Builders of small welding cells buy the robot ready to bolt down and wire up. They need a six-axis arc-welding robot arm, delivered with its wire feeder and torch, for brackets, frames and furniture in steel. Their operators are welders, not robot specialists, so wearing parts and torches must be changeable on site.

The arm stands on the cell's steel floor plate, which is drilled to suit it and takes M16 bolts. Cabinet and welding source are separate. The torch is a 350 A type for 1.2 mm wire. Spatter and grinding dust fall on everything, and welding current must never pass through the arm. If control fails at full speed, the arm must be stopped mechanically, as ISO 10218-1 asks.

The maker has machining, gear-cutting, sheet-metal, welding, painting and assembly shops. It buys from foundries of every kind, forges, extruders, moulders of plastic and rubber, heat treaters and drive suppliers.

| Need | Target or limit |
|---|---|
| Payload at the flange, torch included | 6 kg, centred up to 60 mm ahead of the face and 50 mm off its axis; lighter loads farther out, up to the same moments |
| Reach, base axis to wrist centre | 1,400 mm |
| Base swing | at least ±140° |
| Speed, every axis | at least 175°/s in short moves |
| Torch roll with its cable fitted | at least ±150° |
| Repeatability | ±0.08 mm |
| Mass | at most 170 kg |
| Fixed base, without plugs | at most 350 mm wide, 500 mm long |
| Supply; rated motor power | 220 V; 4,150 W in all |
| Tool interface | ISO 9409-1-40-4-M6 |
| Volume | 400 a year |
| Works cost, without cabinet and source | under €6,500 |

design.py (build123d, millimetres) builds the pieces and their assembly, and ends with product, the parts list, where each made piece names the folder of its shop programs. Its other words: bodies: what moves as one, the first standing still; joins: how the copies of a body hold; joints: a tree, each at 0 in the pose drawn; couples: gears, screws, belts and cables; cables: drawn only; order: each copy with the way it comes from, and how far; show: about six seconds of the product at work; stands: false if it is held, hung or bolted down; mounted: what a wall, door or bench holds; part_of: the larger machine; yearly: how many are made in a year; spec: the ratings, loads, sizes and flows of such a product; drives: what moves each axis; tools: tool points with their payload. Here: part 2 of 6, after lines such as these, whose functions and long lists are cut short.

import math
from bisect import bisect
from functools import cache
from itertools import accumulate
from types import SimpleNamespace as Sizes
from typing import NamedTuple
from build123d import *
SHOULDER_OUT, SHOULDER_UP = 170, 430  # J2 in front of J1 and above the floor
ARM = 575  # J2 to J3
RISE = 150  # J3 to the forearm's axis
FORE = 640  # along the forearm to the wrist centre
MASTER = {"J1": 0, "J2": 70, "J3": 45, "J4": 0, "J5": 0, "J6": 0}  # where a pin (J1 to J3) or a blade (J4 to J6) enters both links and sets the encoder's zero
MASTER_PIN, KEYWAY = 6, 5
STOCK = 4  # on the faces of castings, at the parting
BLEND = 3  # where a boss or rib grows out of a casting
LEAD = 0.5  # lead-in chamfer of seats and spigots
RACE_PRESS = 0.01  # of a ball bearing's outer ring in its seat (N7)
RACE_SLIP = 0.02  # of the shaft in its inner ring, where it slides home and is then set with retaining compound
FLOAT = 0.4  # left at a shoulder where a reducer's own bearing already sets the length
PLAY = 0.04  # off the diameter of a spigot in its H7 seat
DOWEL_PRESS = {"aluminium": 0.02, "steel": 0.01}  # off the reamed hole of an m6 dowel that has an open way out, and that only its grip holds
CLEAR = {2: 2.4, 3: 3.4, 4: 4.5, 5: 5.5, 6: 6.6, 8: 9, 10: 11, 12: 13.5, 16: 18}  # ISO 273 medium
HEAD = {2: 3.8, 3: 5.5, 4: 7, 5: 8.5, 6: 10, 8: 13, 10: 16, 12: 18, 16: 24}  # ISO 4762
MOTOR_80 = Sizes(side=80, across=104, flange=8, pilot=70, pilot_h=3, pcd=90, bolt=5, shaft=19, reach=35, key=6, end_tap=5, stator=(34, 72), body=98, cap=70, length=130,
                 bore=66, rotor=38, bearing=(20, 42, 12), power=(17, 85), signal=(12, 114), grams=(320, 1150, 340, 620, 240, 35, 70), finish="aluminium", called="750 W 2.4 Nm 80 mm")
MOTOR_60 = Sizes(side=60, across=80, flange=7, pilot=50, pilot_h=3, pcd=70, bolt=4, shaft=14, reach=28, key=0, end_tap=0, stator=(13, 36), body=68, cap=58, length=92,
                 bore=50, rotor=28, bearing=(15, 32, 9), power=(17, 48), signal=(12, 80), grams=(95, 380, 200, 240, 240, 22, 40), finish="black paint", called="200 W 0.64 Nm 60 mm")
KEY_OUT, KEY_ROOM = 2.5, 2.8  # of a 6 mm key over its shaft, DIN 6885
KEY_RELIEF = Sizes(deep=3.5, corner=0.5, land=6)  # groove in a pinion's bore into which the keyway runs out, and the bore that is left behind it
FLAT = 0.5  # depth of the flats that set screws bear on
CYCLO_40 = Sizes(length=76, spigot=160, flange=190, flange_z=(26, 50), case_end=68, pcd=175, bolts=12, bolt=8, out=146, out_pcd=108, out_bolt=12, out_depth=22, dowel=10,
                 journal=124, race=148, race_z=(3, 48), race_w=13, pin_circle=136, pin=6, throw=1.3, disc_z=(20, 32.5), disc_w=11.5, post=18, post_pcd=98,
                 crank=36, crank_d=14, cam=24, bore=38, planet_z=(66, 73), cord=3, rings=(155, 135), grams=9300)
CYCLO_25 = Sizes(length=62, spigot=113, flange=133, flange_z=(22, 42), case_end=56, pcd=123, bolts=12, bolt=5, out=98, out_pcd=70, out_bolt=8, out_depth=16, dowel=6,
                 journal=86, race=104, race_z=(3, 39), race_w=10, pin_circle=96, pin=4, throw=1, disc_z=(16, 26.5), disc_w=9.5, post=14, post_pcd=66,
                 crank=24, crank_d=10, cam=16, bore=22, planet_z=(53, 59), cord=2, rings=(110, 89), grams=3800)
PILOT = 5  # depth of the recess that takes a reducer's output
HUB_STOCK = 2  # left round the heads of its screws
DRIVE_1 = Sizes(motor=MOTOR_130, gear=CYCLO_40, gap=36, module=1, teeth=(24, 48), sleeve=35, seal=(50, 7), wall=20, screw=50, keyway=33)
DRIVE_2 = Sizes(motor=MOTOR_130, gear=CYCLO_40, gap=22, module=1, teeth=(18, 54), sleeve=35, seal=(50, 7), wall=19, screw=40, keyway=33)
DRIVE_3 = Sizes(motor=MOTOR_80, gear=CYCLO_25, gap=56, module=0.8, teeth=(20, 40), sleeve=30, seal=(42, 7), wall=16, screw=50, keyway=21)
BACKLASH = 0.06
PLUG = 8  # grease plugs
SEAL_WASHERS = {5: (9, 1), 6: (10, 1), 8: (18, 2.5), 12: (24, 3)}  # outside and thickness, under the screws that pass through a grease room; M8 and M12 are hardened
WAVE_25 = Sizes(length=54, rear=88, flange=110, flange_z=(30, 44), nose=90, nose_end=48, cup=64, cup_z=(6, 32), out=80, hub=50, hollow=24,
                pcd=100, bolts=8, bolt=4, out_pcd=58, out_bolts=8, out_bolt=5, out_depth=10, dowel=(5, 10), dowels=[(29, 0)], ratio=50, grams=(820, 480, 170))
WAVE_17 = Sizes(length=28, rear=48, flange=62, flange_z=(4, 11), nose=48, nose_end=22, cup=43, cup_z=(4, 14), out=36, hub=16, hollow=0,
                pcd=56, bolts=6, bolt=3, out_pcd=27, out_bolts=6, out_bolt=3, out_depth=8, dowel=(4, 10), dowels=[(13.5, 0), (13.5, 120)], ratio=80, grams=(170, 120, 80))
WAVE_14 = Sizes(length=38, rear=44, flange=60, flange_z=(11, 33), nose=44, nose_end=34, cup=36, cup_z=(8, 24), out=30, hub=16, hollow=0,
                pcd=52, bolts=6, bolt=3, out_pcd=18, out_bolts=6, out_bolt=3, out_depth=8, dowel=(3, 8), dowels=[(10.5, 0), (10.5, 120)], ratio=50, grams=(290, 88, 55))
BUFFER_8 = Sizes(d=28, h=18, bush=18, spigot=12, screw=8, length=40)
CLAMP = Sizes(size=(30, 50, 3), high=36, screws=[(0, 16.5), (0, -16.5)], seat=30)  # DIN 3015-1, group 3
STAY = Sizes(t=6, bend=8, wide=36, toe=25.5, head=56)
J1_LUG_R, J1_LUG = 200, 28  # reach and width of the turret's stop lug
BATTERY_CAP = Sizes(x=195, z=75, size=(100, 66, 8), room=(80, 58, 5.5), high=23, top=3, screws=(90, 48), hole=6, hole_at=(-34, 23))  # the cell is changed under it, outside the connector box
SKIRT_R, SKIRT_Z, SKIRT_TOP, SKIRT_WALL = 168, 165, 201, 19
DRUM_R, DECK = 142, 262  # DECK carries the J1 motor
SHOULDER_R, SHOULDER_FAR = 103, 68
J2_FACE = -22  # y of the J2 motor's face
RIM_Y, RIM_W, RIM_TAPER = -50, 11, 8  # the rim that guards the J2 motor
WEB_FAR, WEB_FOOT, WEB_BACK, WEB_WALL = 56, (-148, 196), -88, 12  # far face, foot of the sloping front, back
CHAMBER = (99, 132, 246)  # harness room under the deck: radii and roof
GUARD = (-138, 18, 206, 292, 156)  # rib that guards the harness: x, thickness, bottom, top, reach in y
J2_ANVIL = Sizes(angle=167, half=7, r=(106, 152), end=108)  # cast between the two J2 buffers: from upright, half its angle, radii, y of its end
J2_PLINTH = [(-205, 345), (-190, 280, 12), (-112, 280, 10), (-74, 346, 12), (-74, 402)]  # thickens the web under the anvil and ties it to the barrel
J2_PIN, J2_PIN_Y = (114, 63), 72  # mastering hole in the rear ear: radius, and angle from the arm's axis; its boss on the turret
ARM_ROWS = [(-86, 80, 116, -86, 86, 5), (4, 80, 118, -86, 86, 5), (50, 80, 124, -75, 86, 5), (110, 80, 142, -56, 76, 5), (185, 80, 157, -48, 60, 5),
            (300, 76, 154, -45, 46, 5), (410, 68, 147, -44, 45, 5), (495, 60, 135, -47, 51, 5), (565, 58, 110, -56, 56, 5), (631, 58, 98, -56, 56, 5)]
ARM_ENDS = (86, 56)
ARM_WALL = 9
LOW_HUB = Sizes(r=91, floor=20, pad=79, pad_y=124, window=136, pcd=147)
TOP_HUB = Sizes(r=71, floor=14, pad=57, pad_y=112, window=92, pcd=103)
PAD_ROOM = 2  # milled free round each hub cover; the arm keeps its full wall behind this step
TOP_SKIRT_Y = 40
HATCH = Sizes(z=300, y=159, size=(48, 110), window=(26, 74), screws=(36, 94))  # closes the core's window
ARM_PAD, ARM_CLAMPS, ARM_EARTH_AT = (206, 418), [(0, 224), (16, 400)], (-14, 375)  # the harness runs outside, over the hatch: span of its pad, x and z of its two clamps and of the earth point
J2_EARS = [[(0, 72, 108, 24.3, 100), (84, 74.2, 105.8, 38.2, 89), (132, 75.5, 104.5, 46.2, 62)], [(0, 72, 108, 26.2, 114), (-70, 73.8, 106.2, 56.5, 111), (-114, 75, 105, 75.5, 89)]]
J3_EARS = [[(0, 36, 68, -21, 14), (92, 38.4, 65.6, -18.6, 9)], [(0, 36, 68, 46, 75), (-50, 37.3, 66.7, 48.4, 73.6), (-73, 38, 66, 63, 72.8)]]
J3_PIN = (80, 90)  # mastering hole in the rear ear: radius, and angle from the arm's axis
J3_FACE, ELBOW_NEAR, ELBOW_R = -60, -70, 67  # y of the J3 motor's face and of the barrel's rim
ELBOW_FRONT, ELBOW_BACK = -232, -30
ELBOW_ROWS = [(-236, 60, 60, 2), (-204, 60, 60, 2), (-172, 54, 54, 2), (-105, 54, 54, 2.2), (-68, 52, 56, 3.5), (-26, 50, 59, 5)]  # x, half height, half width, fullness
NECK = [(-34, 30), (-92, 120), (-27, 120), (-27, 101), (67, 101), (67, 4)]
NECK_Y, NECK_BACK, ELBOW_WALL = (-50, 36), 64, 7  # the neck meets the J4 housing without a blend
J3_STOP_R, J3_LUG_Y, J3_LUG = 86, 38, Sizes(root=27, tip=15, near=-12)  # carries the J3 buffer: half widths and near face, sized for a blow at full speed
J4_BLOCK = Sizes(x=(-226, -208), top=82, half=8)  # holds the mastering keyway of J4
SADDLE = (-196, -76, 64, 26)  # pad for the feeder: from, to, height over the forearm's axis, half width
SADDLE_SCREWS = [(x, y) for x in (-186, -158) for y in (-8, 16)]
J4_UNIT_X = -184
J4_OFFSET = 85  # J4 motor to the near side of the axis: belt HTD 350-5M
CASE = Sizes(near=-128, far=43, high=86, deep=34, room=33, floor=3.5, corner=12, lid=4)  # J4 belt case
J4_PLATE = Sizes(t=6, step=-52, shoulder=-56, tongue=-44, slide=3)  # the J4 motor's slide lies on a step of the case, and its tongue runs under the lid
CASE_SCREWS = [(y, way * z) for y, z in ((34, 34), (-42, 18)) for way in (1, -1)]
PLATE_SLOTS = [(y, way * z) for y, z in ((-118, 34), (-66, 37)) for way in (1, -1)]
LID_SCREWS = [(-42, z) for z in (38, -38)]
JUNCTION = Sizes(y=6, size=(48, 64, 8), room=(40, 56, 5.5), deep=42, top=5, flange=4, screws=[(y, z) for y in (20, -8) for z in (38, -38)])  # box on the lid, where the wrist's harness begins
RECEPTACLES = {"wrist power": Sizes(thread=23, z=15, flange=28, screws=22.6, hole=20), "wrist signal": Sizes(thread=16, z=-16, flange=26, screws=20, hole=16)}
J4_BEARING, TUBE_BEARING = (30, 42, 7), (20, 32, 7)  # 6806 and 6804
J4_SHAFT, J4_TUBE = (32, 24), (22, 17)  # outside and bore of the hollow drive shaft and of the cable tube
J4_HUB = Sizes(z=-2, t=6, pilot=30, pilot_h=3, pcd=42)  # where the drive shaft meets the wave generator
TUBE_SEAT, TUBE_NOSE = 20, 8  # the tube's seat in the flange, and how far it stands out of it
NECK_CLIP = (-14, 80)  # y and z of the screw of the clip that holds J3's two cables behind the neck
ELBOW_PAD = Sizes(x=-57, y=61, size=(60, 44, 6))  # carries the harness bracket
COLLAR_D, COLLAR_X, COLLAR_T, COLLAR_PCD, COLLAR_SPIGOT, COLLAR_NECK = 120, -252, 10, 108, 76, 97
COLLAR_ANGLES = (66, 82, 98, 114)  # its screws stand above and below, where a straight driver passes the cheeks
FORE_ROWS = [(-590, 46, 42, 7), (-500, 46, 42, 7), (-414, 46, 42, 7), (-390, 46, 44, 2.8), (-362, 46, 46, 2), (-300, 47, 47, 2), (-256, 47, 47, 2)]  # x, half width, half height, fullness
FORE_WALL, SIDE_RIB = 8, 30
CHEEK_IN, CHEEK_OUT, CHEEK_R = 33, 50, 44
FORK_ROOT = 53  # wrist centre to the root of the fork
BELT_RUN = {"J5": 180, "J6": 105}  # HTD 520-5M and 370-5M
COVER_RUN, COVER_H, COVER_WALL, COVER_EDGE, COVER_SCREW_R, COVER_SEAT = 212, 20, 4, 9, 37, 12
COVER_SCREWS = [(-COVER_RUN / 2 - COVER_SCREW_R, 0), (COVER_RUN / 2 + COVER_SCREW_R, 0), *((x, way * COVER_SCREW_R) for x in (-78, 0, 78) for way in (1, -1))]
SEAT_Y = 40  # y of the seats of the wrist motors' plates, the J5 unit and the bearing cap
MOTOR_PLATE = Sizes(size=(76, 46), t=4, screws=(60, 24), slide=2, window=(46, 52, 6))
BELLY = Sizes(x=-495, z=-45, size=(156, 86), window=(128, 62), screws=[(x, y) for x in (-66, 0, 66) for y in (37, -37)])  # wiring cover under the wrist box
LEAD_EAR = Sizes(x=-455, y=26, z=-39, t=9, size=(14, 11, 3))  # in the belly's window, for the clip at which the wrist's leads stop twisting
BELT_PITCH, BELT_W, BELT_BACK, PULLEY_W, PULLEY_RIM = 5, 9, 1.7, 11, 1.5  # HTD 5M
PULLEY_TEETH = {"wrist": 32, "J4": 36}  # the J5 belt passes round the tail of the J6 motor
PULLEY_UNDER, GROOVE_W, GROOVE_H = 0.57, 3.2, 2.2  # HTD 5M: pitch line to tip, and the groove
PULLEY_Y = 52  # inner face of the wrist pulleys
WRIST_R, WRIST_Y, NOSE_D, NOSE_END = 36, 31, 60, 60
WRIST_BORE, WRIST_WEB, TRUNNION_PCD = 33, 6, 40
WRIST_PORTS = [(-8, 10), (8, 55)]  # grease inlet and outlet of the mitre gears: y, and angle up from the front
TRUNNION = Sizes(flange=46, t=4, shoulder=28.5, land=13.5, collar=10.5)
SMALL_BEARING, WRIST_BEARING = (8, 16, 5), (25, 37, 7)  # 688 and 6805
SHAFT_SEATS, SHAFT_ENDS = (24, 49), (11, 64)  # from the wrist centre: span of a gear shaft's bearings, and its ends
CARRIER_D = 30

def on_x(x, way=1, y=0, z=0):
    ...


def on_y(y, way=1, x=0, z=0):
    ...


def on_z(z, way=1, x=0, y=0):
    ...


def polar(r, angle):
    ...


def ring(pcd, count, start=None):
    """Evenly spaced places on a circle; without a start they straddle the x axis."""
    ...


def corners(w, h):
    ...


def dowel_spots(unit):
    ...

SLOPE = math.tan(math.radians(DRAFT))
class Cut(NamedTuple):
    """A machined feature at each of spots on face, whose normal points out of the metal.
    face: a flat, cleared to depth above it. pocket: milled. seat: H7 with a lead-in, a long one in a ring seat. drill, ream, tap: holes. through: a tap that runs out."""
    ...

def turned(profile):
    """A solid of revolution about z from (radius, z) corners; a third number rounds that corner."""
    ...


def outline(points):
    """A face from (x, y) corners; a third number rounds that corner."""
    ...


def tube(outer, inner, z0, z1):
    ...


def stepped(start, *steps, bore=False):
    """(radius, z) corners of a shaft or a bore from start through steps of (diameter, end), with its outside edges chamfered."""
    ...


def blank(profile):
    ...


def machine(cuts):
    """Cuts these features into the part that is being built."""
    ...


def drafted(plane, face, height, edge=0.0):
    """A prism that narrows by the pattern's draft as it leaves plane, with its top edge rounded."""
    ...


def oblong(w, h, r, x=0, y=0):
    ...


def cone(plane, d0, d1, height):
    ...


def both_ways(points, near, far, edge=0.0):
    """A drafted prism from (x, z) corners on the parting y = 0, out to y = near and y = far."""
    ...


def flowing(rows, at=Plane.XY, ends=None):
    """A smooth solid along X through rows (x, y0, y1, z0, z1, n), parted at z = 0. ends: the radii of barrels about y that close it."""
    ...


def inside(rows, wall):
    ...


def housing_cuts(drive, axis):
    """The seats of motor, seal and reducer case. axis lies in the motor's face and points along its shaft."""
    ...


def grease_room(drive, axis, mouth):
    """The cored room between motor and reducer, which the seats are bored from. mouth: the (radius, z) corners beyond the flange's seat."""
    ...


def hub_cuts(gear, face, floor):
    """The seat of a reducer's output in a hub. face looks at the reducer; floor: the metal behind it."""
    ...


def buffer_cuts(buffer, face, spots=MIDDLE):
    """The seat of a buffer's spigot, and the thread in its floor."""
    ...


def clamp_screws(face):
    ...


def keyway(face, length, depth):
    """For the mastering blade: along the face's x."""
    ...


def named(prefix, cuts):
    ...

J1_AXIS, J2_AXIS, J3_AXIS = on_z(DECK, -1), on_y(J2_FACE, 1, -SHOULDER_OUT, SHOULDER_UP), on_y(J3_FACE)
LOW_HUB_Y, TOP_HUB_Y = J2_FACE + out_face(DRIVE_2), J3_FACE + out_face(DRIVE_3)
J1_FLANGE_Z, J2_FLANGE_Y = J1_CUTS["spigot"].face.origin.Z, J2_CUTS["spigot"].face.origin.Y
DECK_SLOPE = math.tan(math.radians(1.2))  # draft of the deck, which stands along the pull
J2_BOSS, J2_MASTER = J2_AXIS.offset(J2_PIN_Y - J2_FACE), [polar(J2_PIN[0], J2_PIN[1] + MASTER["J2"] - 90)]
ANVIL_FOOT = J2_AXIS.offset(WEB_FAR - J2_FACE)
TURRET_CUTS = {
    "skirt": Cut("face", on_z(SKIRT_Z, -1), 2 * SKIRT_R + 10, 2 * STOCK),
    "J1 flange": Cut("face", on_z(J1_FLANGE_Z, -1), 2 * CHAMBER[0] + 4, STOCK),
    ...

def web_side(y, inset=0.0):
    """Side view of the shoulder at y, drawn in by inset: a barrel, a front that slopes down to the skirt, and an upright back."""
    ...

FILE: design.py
@cache
def turret_skin():
    low, face, end = SKIRT_Z - STOCK - 2, J2_FACE - 3, SHOULDER_FAR + STOCK
    with BuildPart() as rim:  # runs round the front of the motor and down to the skirt
        loft([web_side(0), web_side(-12, 0.4), web_side(RIM_Y, RIM_TAPER)], ruled=True)
        loft([web_side(1, RIM_TAPER + RIM_W + 2), web_side(RIM_Y - 1, RIM_TAPER + RIM_W - 1)], mode=Mode.SUBTRACT)
        for_back = lambda y, x: on_y(y, -1) * outline([(x, SHOULDER_UP + 130), (x, SHOULDER_UP - 60), (WEB_FOOT[0] + 34, WEB_FOOT[1] - 10), (0, WEB_FOOT[1] - 10), (0, SHOULDER_UP + 130)])
        loft([for_back(1, 10 - SHOULDER_OUT), for_back(RIM_Y - 1, -28 - SHOULDER_OUT)], mode=Mode.SUBTRACT)
    with BuildPart() as skin:
        add(turned([(0, low), (SKIRT_R, low), (SKIRT_R, SKIRT_TOP, 5), (DRUM_R, SKIRT_TOP + 7, 5), (DRUM_R, DECK + STOCK, 9), (0, DECK + STOCK)]))
        ridge = [(-SKIRT_R, DECK + 20), (-SKIRT_R, DECK + STOCK - 0.2 - SKIRT_R * DECK_SLOPE), (0, DECK + STOCK - 0.2), (SKIRT_R, DECK + STOCK - 0.2 - SKIRT_R * DECK_SLOPE), (SKIRT_R, DECK + 20)]
        extrude(on_x(-SKIRT_R) * outline(ridge), 2 * SKIRT_R, mode=Mode.SUBTRACT)
        loft([web_side(face, 12), web_side(0), web_side(WEB_FAR, WEB_FAR * SLOPE)], ruled=True)
        add(rim.part)
        add(cone(J2_AXIS.offset(WEB_FAR - J2_FACE), 2 * (SHOULDER_R - WEB_FAR * SLOPE) - 1, 2 * (SHOULDER_R - end * SLOPE) - 1, end - WEB_FAR))
        x, t, z0, z1, reach = GUARD
        add(drafted(on_y(30), oblong(t + 4, z1 - z0, 7, x + t / 2, -(z0 + z1) / 2), reach - 30, 3))
        add(drafted(on_y(30), oblong(t + 2, 24, 5, x + t / 2, 1 - z0), 74, 3))  # ties it to the skirt
        add(drafted(on_y(0), outline([(x, -z, *r) for x, z, *r in J2_PLINTH]), SHOULDER_FAR - 1))
        flanks = [polar(r, J2_ANVIL.angle + way * J2_ANVIL.half - 90) for way in (1, -1) for r in J2_ANVIL.r[::way]]
        add(drafted(ANVIL_FOOT, outline([(*p, 3) for p in flanks]), J2_ANVIL.end - WEB_FAR))
        add(cone(Plane(ANVIL_FOOT.location * Pos(*J2_MASTER[0])), 17, 15.8, J2_PIN_Y - WEB_FAR + STOCK - 1))
        add(both_ways([(8 - SKIRT_R, SKIRT_Z + 2, 3), (-J1_LUG_R, SKIRT_Z + 2, 3), (-J1_LUG_R, SKIRT_TOP - 6, 6), (8 - SKIRT_R, SKIRT_TOP - 1, 3)], -J1_LUG / 2, J1_LUG / 2, 2))  # J1 stop lug
    return skin.part


@cache
def turret_rooms():
    """Under the deck, with the hollow of the web, and in the shoulder."""
    inner, outer, roof = CHAMBER
    seat, ledge, skirt = DECK - J1_FLANGE_Z + 3, DECK - SKIRT_TOP + 8, SKIRT_R - SKIRT_WALL
    back = WEB_BACK - WEB_WALL - 2
    with BuildPart() as under:
        add(grease_room(DRIVE_1, J1_AXIS, [(inner, seat, 2), (inner, DECK - roof, 6), (outer, DECK - roof, 6), (outer, ledge, 4), (skirt, ledge, 6), (skirt, DECK - SKIRT_Z + 3 * STOCK)]))
        extrude(on_y(J2_FACE + WEB_WALL - 3, -1) * outline([(back - 6, 232, 4), (back - 6, 326, 10), (-202, 326, 8), (-152, 250, 8), (-128, 232, 4)]), J2_FACE + 2 * WEB_WALL - WEB_FAR - 3)
    seat, bore = J2_FLANGE_Y - J2_FACE + 3, CYCLO_40.flange / 2 - 2
    return [under.part, grease_room(DRIVE_2, J2_AXIS, [(bore, seat, 2), (bore, SHOULDER_FAR - J2_FACE + 3 * STOCK)])]


def make_turret():
    with BuildPart() as turret:
        add(turret_skin())
        add(turret_rooms(), mode=Mode.SUBTRACT)
        machine(TURRET_CUTS.values())
    return turret.part


# ================================================================ lower arm
ALONG_ARM = Plane((0, 0, 0), x_dir=(0, 0, 1), z_dir=(-1, 0, 0))
HATCH_FACE = on_y(HATCH.y, 1, 0, HATCH.z)
ARM_EARTH = Plane((ARM_EARTH_AT[0], HATCH.y, ARM_EARTH_AT[1]), x_dir=(0, 0, -1), z_dir=(0, 1, 0))
ARM_CLAMP_SEATS = [Plane((x, HATCH.y, z), x_dir=(0, 0, 1), z_dir=(0, 1, 0)) for x, z in ARM_CLAMPS]
TOP_CLAMP_X, TOP_CLAMP_Z = ARM_CLAMPS[1]
ARM_CUTS = {
    "low rim": Cut("face", on_y(LOW_HUB_Y - PILOT, -1), 2 * LOW_HUB.r + 8, STOCK + 3),
    **named("J2", hub_cuts(CYCLO_40, on_y(LOW_HUB_Y, -1), LOW_HUB.floor)),
    "top rim": Cut("face", on_y(TOP_SKIRT_Y, -1, 0, ARM), 2 * TOP_HUB.r + 74, STOCK + 3),
    "skirt": Cut("pocket", on_y(TOP_SKIRT_Y, -1, 0, ARM), CYCLO_25.flange + 1, TOP_HUB_Y - PILOT - TOP_SKIRT_Y),
    **named("J3", hub_cuts(CYCLO_25, on_y(TOP_HUB_Y, -1, 0, ARM), TOP_HUB.floor)),
    "low pad": Cut("face", on_y(LOW_HUB.pad_y), 2 * (LOW_HUB.pad + PAD_ROOM), STOCK + 8),
    "low cover": Cut("tap", on_y(LOW_HUB.pad_y), 4, 8, ring(LOW_HUB.pcd, 6, 0)),
    "top pad": Cut("face", on_y(TOP_HUB.pad_y, 1, 0, ARM), 2 * (TOP_HUB.pad + PAD_ROOM), STOCK + 16),
    "top cover": Cut("tap", on_y(TOP_HUB.pad_y, 1, 0, ARM), 4, 8, ring(TOP_HUB.pcd, 4)),
    "pad": Cut("face", on_y(HATCH.y, 1, TOP_CLAMP_X / 2, sum(ARM_PAD) / 2), (CLAMP.size[1] + TOP_CLAMP_X + 12, ARM_PAD[1] - ARM_PAD[0] + 12, 10), STOCK),
    "hatch screws": Cut("tap", HATCH_FACE, 4, 8, corners(*HATCH.screws)),
    "J2 mastering": Cut("ream", on_y(LOW_HUB_Y - PILOT, -1), MASTER_PIN, 36, [polar(*J2_PIN)[::-1]]),
    "J3 mastering": Cut("ream", on_y(TOP_SKIRT_Y, -1, 0, ARM), MASTER_PIN, 28, [polar(*J3_PIN)[::-1]]),
    "earth screw": Cut("through", ARM_EARTH, 6, 2 * ARM_WALL + 2),
    "low clamp screws": Cut("through", ARM_CLAMP_SEATS[0], 6, 2 * ARM_WALL + 5, CLAMP.screws),
    "top clamp screws": clamp_screws(ARM_CLAMP_SEATS[1]),
}


def across_arm(points, front, back, edge=2.0):
    """A drafted prism from (y, z) corners on the parting x = 0, out to x = -front and x = back."""
    sides = [(on_x(0, -1), [(p[0], -p[1], *p[2:]) for p in points], front), (on_x(0), points, back)]
    return [drafted(plane, outline(flat), reach, edge) for plane, flat, reach in sides if reach]


def arm_pad(span, root, front, back):
    """A block on the arm's far side, between two heights."""
    rise, sink = HATCH.y + 3, HATCH.y - root
    return across_arm([(y, z, 4) for y, z in zip((rise, rise, sink, sink), span + span[::-1])], front, back, 0)


def ear(rows, z):
    """A lug from the parting x = 0 out through rows, about an axis at the height z."""
    with BuildPart(mode=Mode.PRIVATE) as lug:
        loft([on_x(x) * oblong(y1 - y0, z1 - z0, 4, (y0 + y1) / 2, z + (z0 + z1) / 2) for x, y0, y1, z0, z1 in rows], ruled=True)
        fillet(lug.edges().group_by(Axis.X)[-1 if rows[-1][0] > 0 else 0], 2)
    return lug.part


@cache
def arm_skin():
    with BuildPart() as skin:
        add(flowing(ARM_ROWS, ALONG_ARM, ARM_ENDS))
        for hub, z, rim, barrel in ((LOW_HUB, 0, LOW_HUB_Y - PILOT, 22), (TOP_HUB, ARM, TOP_SKIRT_Y, 24)):
            add(on_y(0, 1, 0, z).location * turned([(0, rim - STOCK), (hub.r, rim - STOCK), (hub.r, rim + barrel, 16), (hub.pad, hub.pad_y - 8, 8), (hub.pad, hub.pad_y + STOCK), (0, hub.pad_y + STOCK)]))
        half = CLAMP.size[1] / 2 + 1
        add([*arm_pad(ARM_PAD, 22, half, half), *arm_pad((2 * TOP_CLAMP_Z - ARM_PAD[1], ARM_PAD[1]), 34, 0, TOP_CLAMP_X + half)])
        for ears, z in ((J2_EARS, 0), (J3_EARS, ARM)):
            add([ear(rows, z) for rows in ears])
    return skin.part


@cache
def arm_rooms():
    """One core from hub to hub, with its three windows."""
    rows = inside([(40, *ARM_ROWS[2][1:]), *ARM_ROWS[3:-2], (550, 58, 114, -54, 54, 5)], ARM_WALL)
    with BuildPart() as room:
        add(flowing(rows, ALONG_ARM))
        for hub, z, face in ((LOW_HUB, 0, LOW_HUB_Y), (TOP_HUB, ARM, TOP_HUB_Y)):
            floor, r = face + hub.floor + HUB_STOCK, hub.window / 2
            add(on_y(0, 1, 0, z).location * tube(2 * hub.r - 4, 0, 0, floor + 2), mode=Mode.SUBTRACT)
            add(on_y(0, 1, 0, z).location * tube(2 * (hub.pad + PAD_ROOM + ARM_WALL), 0, hub.pad_y - 13, hub.pad_y + 20), mode=Mode.SUBTRACT)
            add(on_y(0, 1, 0, z).location * turned([(0, floor), (r, floor, 2), (r, hub.pad_y + 3 * STOCK), (0, hub.pad_y + 3 * STOCK)]))
        extrude(HATCH_FACE.offset(3 * STOCK) * oblong(*HATCH.window, 10), -40)
    return [room.part]


def make_lower_arm():
    with BuildPart() as arm:
        add(arm_skin())
        add(arm_rooms(), mode=Mode.SUBTRACT)
        machine(ARM_CUTS.values())
    return arm.part


# ================================================================ elbow housing
ALONG_ELBOW = Plane((0, 0, RISE), x_dir=(1, 0, 0), z_dir=(0, -1, 0))
J4_AXIS = on_x(J4_UNIT_X, -1, 0, RISE)
J3_CUTS = housing_cuts(DRIVE_3, J3_AXIS)
J3_FLANGE_Y = J3_CUTS["spigot"].face.origin.Y
J4_SEAT = J4_AXIS.offset(WAVE_25.flange_z[0])
ELBOW_REAR, NECK_REAR = on_x(ELBOW_BACK, 1, 0, RISE), Plane((NECK_BACK, *NECK_CLIP), x_dir=(0, -1, 0), z_dir=(1, 0, 0))
ELBOW_STAY = Plane((ELBOW_PAD.x, ELBOW_PAD.y, RISE), x_dir=(0, 0, -1), z_dir=(0, 1, 0))
J3_LUG_FACE = on_y(J3_LUG_Y, 1, 0, -J3_STOP_R)
REAR_WALL = 16
ELBOW_CUTS = {
    "J3 flange": Cut("face", on_y(J3_FLANGE_Y), CYCLO_25.flange + 3, J3_LUG_Y - J3_FLANGE_Y + 3),
    "J3 motor": Cut("pocket", on_y(ELBOW_NEAR, -1), MOTOR_80.across + 4, J3_FACE - ELBOW_NEAR),
    **named("J3", J3_CUTS),
    "lug": Cut("face", J3_LUG_FACE, 80, STOCK),
    **named("buffer", buffer_cuts(BUFFER_8, J3_LUG_FACE)),
    "J3 mastering": Cut("ream", on_y(NECK_Y[1]), MASTER_PIN, 8, [polar(J3_PIN[0], J3_PIN[1] - MASTER["J3"] - 90)]),
    "J4 mastering": keyway(on_z(RISE + J4_BLOCK.top, 1, sum(J4_BLOCK.x) / 2), J4_BLOCK.x[1] - J4_BLOCK.x[0] + 8, 8),
    "front": Cut("face", on_x(ELBOW_FRONT, -1, 0, RISE), COLLAR_D + 10, 2 * STOCK),
    "J4 flange": Cut("pocket", on_x(ELBOW_FRONT, -1, 0, RISE), WAVE_25.flange + 1, J4_SEAT.origin.X - ELBOW_FRONT),
    "J4 spigot": Cut("seat", J4_SEAT, WAVE_25.rear, WAVE_25.flange_z[0] - 10),
    "J4 screws": Cut("tap", J4_SEAT, WAVE_25.bolt, 8, ring(WAVE_25.pcd, WAVE_25.bolts)),
    "rear": Cut("face", ELBOW_REAR.shift_origin((ELBOW_BACK, 0, RISE + 10)), (140, 116, 2), 3 * STOCK),
    "J4 bearing": Cut("seat", ELBOW_REAR, J4_BEARING[1] - RACE_PRESS, J4_BEARING[2]),
    "J4 throat": Cut("pocket", ELBOW_REAR.offset(-J4_BEARING[2]), J4_BEARING[1] - 4, REAR_WALL - J4_BEARING[2] + 1),
    "case screws": Cut("tap", ELBOW_REAR, 4, 10, CASE_SCREWS),
    "neck": Cut("face", on_x(NECK_BACK, 1, -9, 68), (116, 80, 10), 2 * STOCK + 2),
    "clip screw": Cut("tap", NECK_REAR, 4, 10),
    "bracket pad": Cut("face", ELBOW_STAY, (ELBOW_PAD.size[1] + 8, ELBOW_PAD.size[0] + 8, 11), STOCK + 1),
    "bracket screws": clamp_screws(ELBOW_STAY),
    "saddle": Cut("face", on_z(RISE + SADDLE[2], 1, (SADDLE[0] + SADDLE[1]) / 2), (SADDLE[1] - SADDLE[0] + 8, 2 * SADDLE[3] + 10, 10), STOCK + 1),
    "saddle screws": Cut("tap", on_z(RISE + SADDLE[2]), 6, 12, SADDLE_SCREWS),
}


@cache
def elbow_skin():
    x0, x1, high, half = SADDLE
    top, far = RISE + high + 3, J3_FLANGE_Y + 3
    with BuildPart() as neck:
        add(both_ways([(*p, 9) for p in NECK], *NECK_Y, 6))
        add(on_y(0).location * turned([(0, ELBOW_NEAR), (ELBOW_R + 0.5 + ELBOW_NEAR * SLOPE, ELBOW_NEAR, 3), (ELBOW_R + 0.5, 0), (ELBOW_R + 0.5 - far * SLOPE, far), (0, far)]))
        fillet(neck.edges(Select.NEW), BLEND)
    with BuildPart() as skin:
        add(flowing([(x, -h, h, -w, w, n) for x, h, w, n in ELBOW_ROWS], ALONG_ELBOW))
        add(both_ways([(x0, RISE + 40, 4), (x1, RISE + 40, 4), (x1, top, 4), (x0, top, 4)], -half, half))
        fillet(skin.edges(Select.NEW), BLEND)
        add(both_ways([(x, RISE + z, 8) for x, z in ((-200, 15), (-96, 15), (-96, -15), (-200, -15))], -59, 59, 3))  # side ribs
        fillet(skin.edges(Select.NEW), BLEND - 1)
        add(neck.part)
        add(drafted(on_y(ELBOW_PAD.y - 20, 1, ELBOW_PAD.x, RISE), oblong(*ELBOW_PAD.size), 23))
        root, tip, end = J3_LUG.root, J3_LUG.tip, -J3_STOP_R - J3_LUG.tip - 1
        add(both_ways([(-root, 8 - ELBOW_R, 3), (root, 8 - ELBOW_R, 3), (tip - 2, end, tip), (2 - tip, end, tip)], J3_LUG.near, J3_LUG_Y + 2))
        add(both_ways([(x, RISE + z, 4) for x, z in zip(J4_BLOCK.x + J4_BLOCK.x[::-1], (56, 56, J4_BLOCK.top, J4_BLOCK.top))], -J4_BLOCK.half, J4_BLOCK.half, 3))
    return skin.part


@cache
def elbow_rooms():
    """The J4 housing with the neck, and the J3 barrel."""
    seat, r, wall = J4_SEAT.origin.X, 54 - ELBOW_WALL, ELBOW_BACK - REAR_WALL
    bore, mouth, throat = WAVE_25.rear / 2 - 2.5, WAVE_25.flange / 2 - 2, J4_BEARING[1] / 2 - 4.5
    with BuildPart() as room:
        add(on_x(0, 1, 0, RISE).location * turned([(0, ELBOW_FRONT - 3 * STOCK), (mouth, ELBOW_FRONT - 3 * STOCK), (mouth, seat - 3, 2), (bore, seat - 3), (bore, seat + 17), (r, seat + 19),
                                                   (r, -110), (r - 6, wall, 4), (throat, wall), (throat, ELBOW_BACK + 3 * STOCK), (0, ELBOW_BACK + 3 * STOCK)]))
        extrude(on_y(NECK_Y[0] + ELBOW_WALL + 2, -1) * outline([(-46, 66, 5), (-78, 116, 4), (-64, 116, 4), (-38, 93, 8), (47, 93, 8), (47, 65, 4), (0, 78, 40)]), NECK_Y[0] - NECK_Y[1] + 2 * ELBOW_WALL + 3)
    end = J3_FLANGE_Y - J3_FACE + 6 * STOCK
    return [room.part, grease_room(DRIVE_3, J3_AXIS, [(CYCLO_25.spigot / 2 - 2.4, end)])]


def make_elbow_housing():
    with BuildPart() as elbow:
        add(elbow_skin())
        add(elbow_rooms(), mode=Mode.SUBTRACT)
        machine(ELBOW_CUTS.values())
    return elbow.part


# ================================================================ forearm with its fork
COLLAR_FACE, BELLY_FACE, EAR_FACE = on_x(COLLAR_X), on_z(BELLY.z, -1, BELLY.x), on_z(LEAD_EAR.z, -1, LEAD_EAR.x, LEAD_EAR.y)
COVER_X = COVER_RUN / 2 - FORE
BELT_SIDE = {"J5": 1, "J6": -1}
COLLAR_DOWEL, COLLAR_SCREWS = [(COLLAR_PCD / 2, 0)], [polar(COLLAR_PCD / 2, way * angle) for way in (1, -1) for angle in COLLAR_ANGLES]


def cheek_cuts(way):
    """One side of the wrist box: the cover's face, a seat on the J5 axis, one motor's seat and the window for the other's tail."""
    mine, other = (BELT_RUN[j] - FORE for j in sorted(BELT_SIDE, key=lambda j: BELT_SIDE[j] != way))
    face, seat, deep = (lambda x: on_y(way * CHEEK_OUT, way, x)), (lambda x: on_y(way * SEAT_Y, way, x)), SEAT_Y - CHEEK_IN + 1
    return {"face": Cut("face", face(COVER_X), (COVER_RUN + 2 * CHEEK_R + 4, 2 * CHEEK_R + 10, CHEEK_R + 2), STOCK + 1),
            "cover screws": Cut("tap", face(COVER_X), 4, 10, COVER_SCREWS),
            "seat": Cut("seat", face(-FORE), WAVE_17.flange, CHEEK_OUT - SEAT_Y),
            "bore": Cut("pocket", seat(-FORE), WAVE_17.nose + 1, deep),
            "seat screws": Cut("through", seat(-FORE), 3, deep, ring(WAVE_17.pcd, WAVE_17.bolts)),
            "plate seat": Cut("pocket", face(mine), (MOTOR_PLATE.size[0] + 2 * MOTOR_PLATE.slide + 2, 56, 6), CHEEK_OUT - SEAT_Y),
            "window": Cut("pocket", seat(mine), MOTOR_PLATE.window, deep + 3),
            "plate screws": Cut("through", seat(mine), 4, deep + 3, corners(*MOTOR_PLATE.screws)),
            "tail window": Cut("pocket", face(other), (MOTOR_PLATE.window[0], 44, 6), CHEEK_OUT - CHEEK_IN + 4)}


FOREARM_CUTS = {
    "collar": Cut("face", COLLAR_FACE, COLLAR_D + 10, 2 * STOCK),
    "pilot": Cut("seat", COLLAR_FACE, COLLAR_SPIGOT, 5),
    "collar screws": Cut("drill", COLLAR_FACE, CLEAR[5], COLLAR_T + 1, COLLAR_SCREWS),
    "collar dowel": Cut("ream", COLLAR_FACE, 5, 6, COLLAR_DOWEL),
    **named("far", cheek_cuts(1)),
    **named("near", cheek_cuts(-1)),
    "belly": Cut("face", BELLY_FACE, (BELLY.size[0] + 8, BELLY.size[1] + 8, 10), STOCK),
    "belly screws": Cut("tap", BELLY_FACE, 4, 7, BELLY.screws),
    "ear": Cut("face", EAR_FACE, (LEAD_EAR.size[0] + 10, LEAD_EAR.size[1] + 1, 5.5), LEAD_EAR.z - BELLY.z),
    "clip screw": Cut("through", EAR_FACE, 4, LEAD_EAR.t),
    "mastering": keyway(on_z(-CHEEK_R, -1, -FORE, CHEEK_IN).rotated((0, 0, 90)), 12, CHEEK_R - WRIST_R + 3),
}


@cache
def forearm_skin():
    with BuildPart() as skin:
        add(flowing([(x, -w, w, -h, h, n) for x, w, h, n in FORE_ROWS]))
        add(COLLAR_FACE.location * turned([(0, -COLLAR_T - 11), (COLLAR_NECK / 2 - 3, -COLLAR_T - 11), (COLLAR_NECK / 2 + 1, -COLLAR_T - 4),  # the seat of the screws runs out on this shallow cone
                                           (COLLAR_D / 2, -COLLAR_T - 2), (COLLAR_D / 2, STOCK), (0, STOCK)]))
        for way in (1, -1):
            extrude(on_y(way * (CHEEK_IN - 2), way, COVER_X) * oblong(COVER_RUN + 2 * CHEEK_R, 2 * CHEEK_R, CHEEK_R), CHEEK_OUT + STOCK - CHEEK_IN + 2)
            add(drafted(on_z(0, way), oblong(112, 102, 8, -336), SIDE_RIB / 2, 3))
        add(drafted(on_z(-30, -1, BELLY.x), oblong(BELLY.size[0] + 2, BELLY.size[1] + 2, 8), -30 - BELLY.z + 3))
        gap = lambda z: Plane.XY.offset(z) * oblong(140, 2 * (CHEEK_IN + abs(z) * SLOPE), 6, FORK_ROOT - FORE - 70 + abs(z) * SLOPE)
        loft([gap(-CHEEK_R - 5), gap(0), gap(CHEEK_R + 5)], ruled=True, mode=Mode.SUBTRACT)
    return skin.part


@cache
def forearm_rooms():
    r = COLLAR_SPIGOT / 2 - 2.5
    rows = [(FORK_ROOT - FORE + FORE_WALL, CHEEK_IN, 34, 7), (-500, CHEEK_IN, 34, 7), (-420, CHEEK_IN, 34, 7), (-388, 34, 35, 2.8), (-358, 38, 38, 2), (-300, 39, 39, 2), (-268, r, r, 2)]
    with BuildPart() as room:
        add(flowing([(x, -w, w, -h, h, n) for x, w, h, n in rows]))
        add(COLLAR_FACE.location * tube(2 * r - 2, 0, -24, 3 * STOCK))
        extrude(BELLY_FACE.offset(3 * STOCK) * oblong(*BELLY.window, 8), -32)
        wide, out, corner = LEAD_EAR.size
        extrude(EAR_FACE.offset(3) * oblong(wide, 2 * out, corner, 0, -out / 2), -LEAD_EAR.t - 3, mode=Mode.SUBTRACT)
    return [room.part]


def make_forearm():
    with BuildPart() as forearm:
        add(forearm_skin())
        add(forearm_rooms(), mode=Mode.SUBTRACT)
        machine(FOREARM_CUTS.values())
        add(COLLAR_FACE.location * tube(COLLAR_D + 2, COLLAR_NECK, -COLLAR_T - 6, -COLLAR_T), mode=Mode.SUBTRACT)  # the screws' heads bear here
    return forearm.part


# ================================================================ belt cover of the wrist, the same on both sides: z = 0 on the cheek
COVER_CUTS = {
    "rim": Cut("face", on_z(0, -1), (COVER_RUN + 2 * CHEEK_R + 12, 2 * CHEEK_R + 12, 2), STOCK),
    "holes": Cut("drill", on_z(0, -1), CLEAR[4], COVER_SEAT, COVER_SCREWS),
    "heads": Cut("face", on_z(COVER_SEAT), 8, COVER_H - COVER_SEAT + 1, COVER_SCREWS),
}

@cache
def cover_skin():
    return drafted(on_z(1 - STOCK), oblong(COVER_RUN + 2 * CHEEK_R, 2 * CHEEK_R, CHEEK_R), COVER_H + STOCK - 1, COVER_EDGE)


@cache
def cover_rooms():
    r = CHEEK_R - COVER_WALL - 0.5
    with BuildPart() as hollow:
        add(drafted(on_z(-STOCK), oblong(COVER_RUN + 2 * r, 2 * r, r), COVER_H - COVER_WALL + STOCK, COVER_EDGE - COVER_WALL))
        for x, y in COVER_SCREWS:
            add(cone(on_z(-STOCK - 1, 1, x, y), 10.5, 12, COVER_H + 2), mode=Mode.SUBTRACT)
    return [hollow.part]


def make_belt_cover():
    with BuildPart() as cover:
        add(cover_skin())
        add(cover_rooms(), mode=Mode.SUBTRACT)
        machine(COVER_CUTS.values())
    return cover.part


# ================================================================ wrist body
J5_AXIS = on_y(SEAT_Y + WAVE_17.flange_z[1], -1)
J5_OUT_Y = J5_AXIS.origin.Y - WAVE_17.length
J6_AXIS = on_z(-SHAFT_SEATS[1], -1)
NOSE_FACE = on_z(-NOSE_END, -1)
WRIST_CUTS = {
    "far face": Cut("face", on_y(WRIST_Y), 2 * WRIST_R + 8, STOCK + 1),
    "recess": Cut("pocket", on_y(WRIST_Y), WAVE_17.nose + 2, WRIST_Y - J5_OUT_Y - 3),
    "J5 pilot": Cut("seat", on_y(J5_OUT_Y + 3), WAVE_17.out, 3),
    "J5 screws": Cut("drill", on_y(J5_OUT_Y), CLEAR[3], WRIST_WEB, ring(WAVE_17.out_pcd, WAVE_17.out_bolts)),
    "J5 dowels": Cut("ream", on_y(J5_OUT_Y), WAVE_17.dowel[0] - DOWEL_PRESS["aluminium"], WRIST_WEB + 1, [(-u, v) for u, v in dowel_spots(WAVE_17)]),
    "near face": Cut("face", on_y(-WRIST_Y, -1), 2 * WRIST_R + 8, STOCK + 1),
    "trunnion": Cut("seat", on_y(-WRIST_Y, -1), WRIST_BORE, WRIST_Y + J5_OUT_Y - WRIST_WEB),
    "trunnion screws": Cut("tap", on_y(-WRIST_Y, -1), 3, 7, ring(TRUNNION_PCD, 4)),
    "nose": Cut("face", NOSE_FACE, NOSE_D + 10, 2 * STOCK),
    "J6 spigot": Cut("seat", NOSE_FACE, WAVE_14.rear, NOSE_END - SHAFT_SEATS[1] + 4),
    "carrier": Cut("seat", J6_AXIS.offset(-4), CARRIER_D, SHAFT_SEATS[1] - 10),
    "J6 screws": Cut("tap", NOSE_FACE, 3, 7, ring(WAVE_14.pcd, WAVE_14.bolts)),
    "J5 mastering": keyway(on_x(WRIST_R, 1, WRIST_Y), 14, 3),
    "J6 mastering": keyway(on_z(-NOSE_END, -1, -NOSE_D / 2), 6, 8),
    **{name: Cut("through", Plane((-x, y, z), x_dir=(0, 1, 0), z_dir=(-x, 0, z)), PLUG, WRIST_R - WRIST_BORE / 2 + 1)
       for name, (y, angle) in zip(("grease inlet", "grease outlet"), WRIST_PORTS) for x, z in [polar(WRIST_R, angle)]},
}


@cache
def wrist_skin():
    with BuildPart() as skin:
        add(on_y(0).location * tube(2 * WRIST_R, 0, -WRIST_Y - STOCK + 1, WRIST_Y + STOCK - 1))
        add(tube(NOSE_D, 0, 1 - NOSE_END - STOCK, 0))
        fillet(skin.edges().filter_by(GeomType.BSPLINE), 0.8)
    return skin.part


@cache
def wrist_rooms():
    with BuildPart() as room:
        add(on_y(0).location * tube(WRIST_BORE - 5, 0, -WRIST_Y - 3 * STOCK, J5_OUT_Y - WRIST_WEB - 2))
        add(tube(CARRIER_D - 5, 0, -NOSE_END - 3 * STOCK, 0))
    return [room.part]


def make_wrist_body():
    with BuildPart() as wrist:
        add(wrist_skin())
        add(wrist_rooms(), mode=Mode.SUBTRACT)
        machine(WRIST_CUTS.values())
    return wrist.part


# ================================================================ input pinions of J1 to J3, in their motor's frame
def involute(module, teeth, backlash):
    """(radius, half the tooth's angle in degrees) from the root up a 20 degree flank."""
    pitch, pressure = module * teeth / 2, math.radians(20)
    base, root, tip = pitch * math.cos(pressure), pitch - 1.25 * module, pitch + module
    unrolled = lambda r: math.tan(a := math.acos(min(base / r, 1))) - a
    low = max(base, root)
    return [(r, math.degrees((math.pi * module / 2 - backlash) / (2 * pitch) + unrolled(pitch) - unrolled(r))) for r in (root, low, (low + tip) / 2, tip)]


def gear_face(module, teeth, turn=0.0):
    """A spur gear with a tooth on +x, turned by so many pitches."""
    flank, edges = involute(module, teeth, BACKLASH), []
    for k in range(teeth):
        up, down, after = ([polar(r, 360 * (k + turn + step) / teeth + way * half) for r, half in flank] for step, way in ((0, -1), (0, 1), (1, -1)))
        edges += [Edge.make_three_point_arc(*up[1:]), Edge.make_line(up[-1], down[-1]), Edge.make_three_point_arc(*down[1:]), Edge.make_line(down[0], after[0])]
        edges += [Edge.make_line(*side[:2]) for side in (up, down) if side[0] != side[1]]
    return Face(Wire(edges))


def pinion_profile(drive):
    motor, teeth = drive.motor, drive.teeth[0]
    start, (low, high) = motor.pilot_h + 1, (drive.gap + z for z in drive.gear.planet_z)
    seat, hole, head = motor.reach + drive.screw - 2 * motor.end_tap, CLEAR[motor.end_tap] / 2, SEAL_WASHERS[motor.end_tap][0] / 2 + 0.25
    return Sizes(teeth=(low - 2, high + 1), seat=seat, keyway=(start, start + drive.keyway),
                 relief=(motor.shaft + 2 * KEY_RELIEF.deep, start + drive.keyway, motor.reach - KEY_RELIEF.land),
                 outside=stepped(start, (drive.sleeve, motor.reach + 6), (drive.module * (teeth - 3), low - 2), (drive.module * (teeth + 2), high + 1)),
                 bore=[*stepped(start, (motor.shaft, motor.reach), bore=True)[:2], (motor.shaft / 2, motor.reach), (hole, motor.reach), (hole, seat), (head, seat), (head, high + 1)])


def pinion(drive):
    profile, motor = pinion_profile(drive), drive.motor
    groove, z0, z1 = profile.relief
    with BuildPart() as gear:
        add(blank(profile))
        add(turned([(0, z0), (groove / 2, z0, KEY_RELIEF.corner), (groove / 2, z1, KEY_RELIEF.corner), (0, z1)]), mode=Mode.SUBTRACT)
        with BuildSketch(on_z(profile.teeth[0])):
            Circle(drive.sleeve / 2)
            add(gear_face(drive.module, drive.teeth[0]), mode=Mode.SUBTRACT)
        extrude(amount=profile.teeth[1] - profile.teeth[0], mode=Mode.SUBTRACT)
        with BuildSketch(on_z(profile.keyway[0])):
            Rectangle(motor.shaft / 2 + KEY_ROOM, motor.key, align=(Align.MIN, Align.CENTER))
        extrude(amount=profile.keyway[1] - profile.keyway[0], mode=Mode.SUBTRACT)
    return gear.part


def make_j1_pinion():
    return pinion(DRIVE_1)


def make_j2_pinion():
    return pinion(DRIVE_2)


def make_j3_pinion():
    return pinion(DRIVE_3)


# ================================================================ pulleys: z = 0 behind the flange, set screw on +x
def pulley_tip(teeth):
    return teeth * BELT_PITCH / math.pi - 2 * PULLEY_UNDER


def pulley_profile(teeth, bore, screw, hub=0.0, bearing=None):
    """hub: its length behind the flange. bearing: sits in a second hub, beyond the teeth."""
    tip, end = pulley_tip(teeth), PULLEY_RIM + PULLEY_W
    seat, wall = ([(bearing[1] + more, end + bearing[2])] if bearing else [] for more in (-RACE_PRESS, 8))
    return Sizes(teeth=teeth, d=bore, screw=screw, screw_z=PULLEY_RIM + PULLEY_W / 2, bore=stepped(-hub, (bore, end), *seat, bore=True),
                 outside=stepped(-hub, *[(bore + 3.5, 0)] * bool(hub), (round(tip) + 5, PULLEY_RIM), (tip, end), *wall))


J4_HUB_L = 4.5  # the driven pulley's hub reaches the bearing
WRIST_PULLEY = pulley_profile(PULLEY_TEETH["wrist"], SMALL_BEARING[0], 4)
J4_MOTOR_PULLEY = pulley_profile(PULLEY_TEETH["J4"], MOTOR_60.shaft, 5, J4_HUB_L)
J4_SHAFT_PULLEY = pulley_profile(PULLEY_TEETH["J4"], J4_BEARING[0], 5, J4_HUB_L, TUBE_BEARING)


def pulley(profile):
    tip = pulley_tip(profile.teeth) / 2
    with BuildPart() as wheel:
        add(blank(profile))
        with BuildSketch(on_z(PULLEY_RIM)):
            with PolarLocations(tip, profile.teeth):
                SlotOverall(2 * GROOVE_H, GROOVE_W)
        extrude(amount=PULLEY_W, mode=Mode.SUBTRACT)
        machine([Cut("through", on_x(tip, 1, 0, profile.screw_z), profile.screw, tip)])
    return wheel.part


def make_wrist_pulley():
    return pulley(WRIST_PULLEY)


def make_j4_motor_pulley():
    return pulley(J4_MOTOR_PULLEY)


def make_j4_shaft_pulley():
    return pulley(J4_SHAFT_PULLEY)


# ================================================================ J4: drive shaft, output flange and cable tube in the reducer's frame
def along_j4(x):
    return J4_UNIT_X - x


def flat_on(d, z0, z1):
    return Cut("face", on_x(d / 2 - FLAT, 1, 0, (z0 + z1) / 2), (d + 4, z1 - z0, 1), 2 * FLAT)


J4_PULLEY_X = ELBOW_BACK + J4_HUB_L
PULLEY_END = along_j4(J4_PULLEY_X + PULLEY_RIM + PULLEY_W)
J4_SHAFT_END = PULLEY_END + LEAD
DRIVE_SHAFT = Sizes(outside=stepped(J4_SHAFT_END, (J4_BEARING[0] - RACE_SLIP, along_j4(ELBOW_BACK - J4_BEARING[2]) + FLOAT), (J4_SHAFT[0], J4_HUB.z - J4_HUB.t), (WAVE_25.hub - 1, J4_HUB.z)),
                    bore=stepped(J4_SHAFT_END, (J4_SHAFT[1], J4_HUB.z - J4_HUB.pilot_h - 0.5), (J4_HUB.pilot, J4_HUB.z), bore=True),
                    holes=Cut("drill", on_z(J4_HUB.z), CLEAR[3], J4_HUB.t, ring(J4_HUB.pcd, 4)), flat=flat_on(J4_BEARING[0], J4_SHAFT_END, J4_SHAFT_END + PULLEY_W))
J4_FACE, J4_END = along_j4(COLLAR_X), along_j4(COLLAR_X - 4)
J4_SCREW_SEAT = WAVE_25.length + 8
J4_FLANGE = Sizes(outside=stepped(WAVE_25.length - PILOT, (COLLAR_D, J4_FACE), (COLLAR_SPIGOT - PLAY, J4_END)),
                  bore=stepped(WAVE_25.length - PILOT, (WAVE_25.out, WAVE_25.length), (TUBE_SEAT, J4_END), bore=True),
                  cuts={"heads": Cut("pocket", on_z(J4_END), HEAD[5] + 1, J4_END - J4_SCREW_SEAT, ring(WAVE_25.out_pcd, WAVE_25.out_bolts)),
                        "output screws": Cut("drill", on_z(J4_END), CLEAR[5], J4_END - WAVE_25.length, ring(WAVE_25.out_pcd, WAVE_25.out_bolts)),
                        "collar screws": Cut("tap", on_z(J4_FACE), 5, 12, COLLAR_SCREWS),
                        "dowel": Cut("ream", on_z(J4_FACE), 5, 6, COLLAR_DOWEL),
                        "output dowel": Cut("ream", on_z(J4_END), WAVE_25.dowel[0] - DOWEL_PRESS["aluminium"], J4_END - WAVE_25.length + 1, dowel_spots(WAVE_25)),
                        "mastering": keyway(on_z(J4_FACE, 1, 0, -COLLAR_D / 2).rotated((0, 0, 90)), 6, J4_FACE - WAVE_25.length + PILOT + 0.5)})
TUBE_ENDS = (PULLEY_END - TUBE_BEARING[2] - 3, J4_END + TUBE_NOSE)  # the tube is seated in the flange, against a square shoulder, and runs in a bearing in the pulley
CABLE_TUBE = Sizes(outside=[*stepped(TUBE_ENDS[0], (TUBE_BEARING[0] - RACE_SLIP, PULLEY_END + FLOAT), (J4_TUBE[0], WAVE_25.length))[:-2], (J4_TUBE[0] / 2, WAVE_25.length),
                            (TUBE_SEAT / 2 - PLAY / 2, WAVE_25.length), *stepped(WAVE_25.length, (TUBE_SEAT - PLAY, TUBE_ENDS[1]))[2:]],
                   bore=stepped(TUBE_ENDS[0], (J4_TUBE[1], TUBE_ENDS[1]), bore=True))


def make_j4_drive_shaft():
    with BuildPart() as shaft:
        add(blank(DRIVE_SHAFT))
        machine([DRIVE_SHAFT.holes, DRIVE_SHAFT.flat])
    return shaft.part


def make_j4_flange():
    with BuildPart() as flange:
        add(blank(J4_FLANGE))
        machine(J4_FLANGE.cuts.values())
    return flange.part


def make_cable_tube():
    with BuildPart() as pipe:
        add(blank(CABLE_TUBE))
    return pipe.part


# ================================================================ J4 belt case, the slide that carries the motor and tensions the belt, and the plain lid
def case_outline(near=CASE.near, corner=CASE.corner):
    half = CASE.high / 2
    return outline([(near, -half, corner), (CASE.far, -half, CASE.corner), (CASE.far, half, CASE.corner), (near, half, corner)])


STEP_Z = CASE.deep - J4_PLATE.t
CASE_CUTS = {"room": Cut("pocket", on_z(CASE.deep, 1, -J4_OFFSET / 2 - 1), (J4_OFFSET + 2 * CASE.room + 2, 2 * CASE.room, CASE.room - 3), CASE.deep - CASE.floor),
             "step": Cut("face", on_z(STEP_Z, 1, J4_PLATE.step - 43), (86, CASE.high + 18, 8), J4_PLATE.t),
             "opening": Cut("pocket", on_z(CASE.floor), 2 * CASE.room - 2, CASE.floor),
             "heads": Cut("face", on_z(CASE.floor), HEAD[4] + 1, CASE.deep - CASE.floor, CASE_SCREWS[:2]),
             "screws": Cut("drill", on_z(CASE.floor), CLEAR[4], CASE.floor, CASE_SCREWS),
             "plate screws": Cut("tap", on_z(STEP_Z), 4, 12, PLATE_SLOTS),
             "lid screws": Cut("tap", on_z(CASE.deep), 4, 10, LID_SCREWS + JUNCTION.screws)}
J4_PLATE_TAPS = [Cut("through", on_z(J4_PLATE.t, 1, -J4_OFFSET), MOTOR_60.bolt, J4_PLATE.t, ring(MOTOR_60.pcd, 4))]
LID_HOLE = Cut("drill", on_z(CASE.lid), J4_TUBE[1], CASE.lid)


def make_belt_case():
    with BuildPart() as case:
        extrude(case_outline(), CASE.deep)
        machine(CASE_CUTS.values())
    return case.part


def make_j4_motor_plate():
    half = [(CASE.near, CASE.high / 2, CASE.corner), (J4_PLATE.shoulder, CASE.high / 2, 1), (J4_PLATE.shoulder, CASE.room - 0.3, 0.5), (J4_PLATE.tongue, CASE.room - 0.3, 1)]
    with BuildPart() as plate:
        with BuildSketch():
            add(outline([*half, *((y, -z, r) for y, z, r in half[::-1])]))
            with Locations((-J4_OFFSET, 0)):
                Circle(MOTOR_60.pilot / 2 + 0.1, mode=Mode.SUBTRACT)
            with Locations(*PLATE_SLOTS):
                SlotCenterToCenter(2 * J4_PLATE.slide, CLEAR[4], mode=Mode.SUBTRACT)
        extrude(amount=J4_PLATE.t)
        machine(J4_PLATE_TAPS)
    return plate.part


def make_belt_case_lid():
    with BuildPart() as lid:
        add(holed_plate(case_outline(J4_PLATE.step + 1, 2), CASE.lid, CASE_CUTS["lid screws"].spots))
        machine([LID_HOLE])
    return lid.part


# ================================================================ junction box of the wrist's harness, z = 0 on the lid, and the battery's cap
# To change the J4 belt the box's two plugs are pulled, box and lid are lifted on the leads' 15 mm of slack, and the belt is passed over both.
RECEPTACLE_FACES = {name: on_z(JUNCTION.deep, 1, JUNCTION.y, socket.z) for name, socket in RECEPTACLES.items()}
JUNCTION_CUTS = {"room": Cut("pocket", on_z(0, -1, JUNCTION.y), JUNCTION.room, JUNCTION.deep - JUNCTION.top),
                 **{f"{name} hole": Cut("pocket", face, RECEPTACLES[name].hole, JUNCTION.top + 1) for name, face in RECEPTACLE_FACES.items()},
                 **{f"{name} screws": Cut("through", face, 3, JUNCTION.top, corners(*[RECEPTACLES[name].screws] * 2)) for name, face in RECEPTACLE_FACES.items()}}
BATTERY_CAP_CUTS = {"room": Cut("pocket", on_z(0, -1), BATTERY_CAP.room, BATTERY_CAP.high - BATTERY_CAP.top),
                    "screws": Cut("drill", on_z(0, -1), CLEAR[4], BATTERY_CAP.high, corners(*BATTERY_CAP.screws))}


def junction_flange():
    return oblong(JUNCTION.size[0], CASE.high, 5, JUNCTION.y)


def make_junction_box():
    with BuildPart() as box:
        add(holed_plate(junction_flange(), JUNCTION.flange, JUNCTION.screws))
        extrude(oblong(*JUNCTION.size, JUNCTION.y), JUNCTION.deep)
        machine(JUNCTION_CUTS.values())
    return box.part


def make_battery_cap():
    with BuildPart() as cap:
        extrude(oblong(*BATTERY_CAP.size), BATTERY_CAP.high)
        machine(BATTERY_CAP_CUTS.values())
    return cap.part


# ================================================================ harness bracket: origin between the screws of its foot, the blade rises at -y
STAY_HEEL = STAY.bend + STAY.t


def stay_face(stay):
    return Plane((-stay.aside, -stay.screws, stay.high), x_dir=(1, 0, 0), z_dir=(0, -1, 0))


def stay_taps(stay):
    return [Cut("through", stay_face(stay), 6, STAY.t, CLAMP.screws)]


def stay_foot(stay):
    half, heel = STAY.wide / 2, STAY_HEEL - stay.screws
    return holed_plate(outline([(half, heel), (half, STAY.toe, 5), (-half, STAY.toe, 5), (-half, heel)]), STAY.t, CLAMP.screws, CLEAR[6])


def stay_blade(stay):
    """(x, z) corners, from the end of the bend. It is cranked, so that the loop swings over it."""
    half, low, high, under = STAY.wide / 2, stay.high - STAY.head / 2, stay.high + STAY.head / 2, STAY_HEEL + STAY.bend
    near, far = half - stay.aside, -half - stay.aside
    return [(half, STAY_HEEL), (half, low, 20), (near, low, 6), (near, high, 5), (far, high, 5), (far, under, 30), (-half, under, 4), (-half, STAY_HEEL)]


def make_harness_bracket(stay):
    with BuildPart() as bracket:
        add(stay_foot(stay))
        with BuildSketch(on_x(0, 1, STAY_HEEL - stay.screws, STAY_HEEL)):
            Circle(STAY_HEEL)
            Circle(STAY.bend, mode=Mode.SUBTRACT)
            Rectangle(STAY_HEEL, STAY_HEEL, align=Align.MAX, mode=Mode.INTERSECT)
        extrude(amount=STAY.wide / 2, both=True)
        extrude(on_y(-stay.screws, -1) * outline(stay_blade(stay)), -STAY.t)
        machine(stay_taps(stay))
    return bracket.part


# ================================================================ turned parts of the wrist: z from the wrist centre
SEAT_IN, SEAT_OUT = SHAFT_SEATS
RING_SEAT = SMALL_BEARING[1] - RACE_PRESS


def bearing_bore(end):
    return stepped(SEAT_IN, (RING_SEAT, SEAT_IN + SMALL_BEARING[2]), (TRUNNION.land, SEAT_OUT - SMALL_BEARING[2]), (RING_SEAT, end), bore=True)


GEAR_SHAFT = Sizes(outside=stepped(SHAFT_ENDS[0], (SMALL_BEARING[0] - RACE_SLIP, SEAT_OUT), (TRUNNION.collar, PULLEY_Y), (SMALL_BEARING[0] - RACE_SLIP, SHAFT_ENDS[1])),
                   bore=[(0, z) for z in SHAFT_ENDS],
                   flats=[flat_on(SMALL_BEARING[0], SHAFT_ENDS[0], SEAT_IN - 1), flat_on(SMALL_BEARING[0], PULLEY_Y + 1, SHAFT_ENDS[1])])
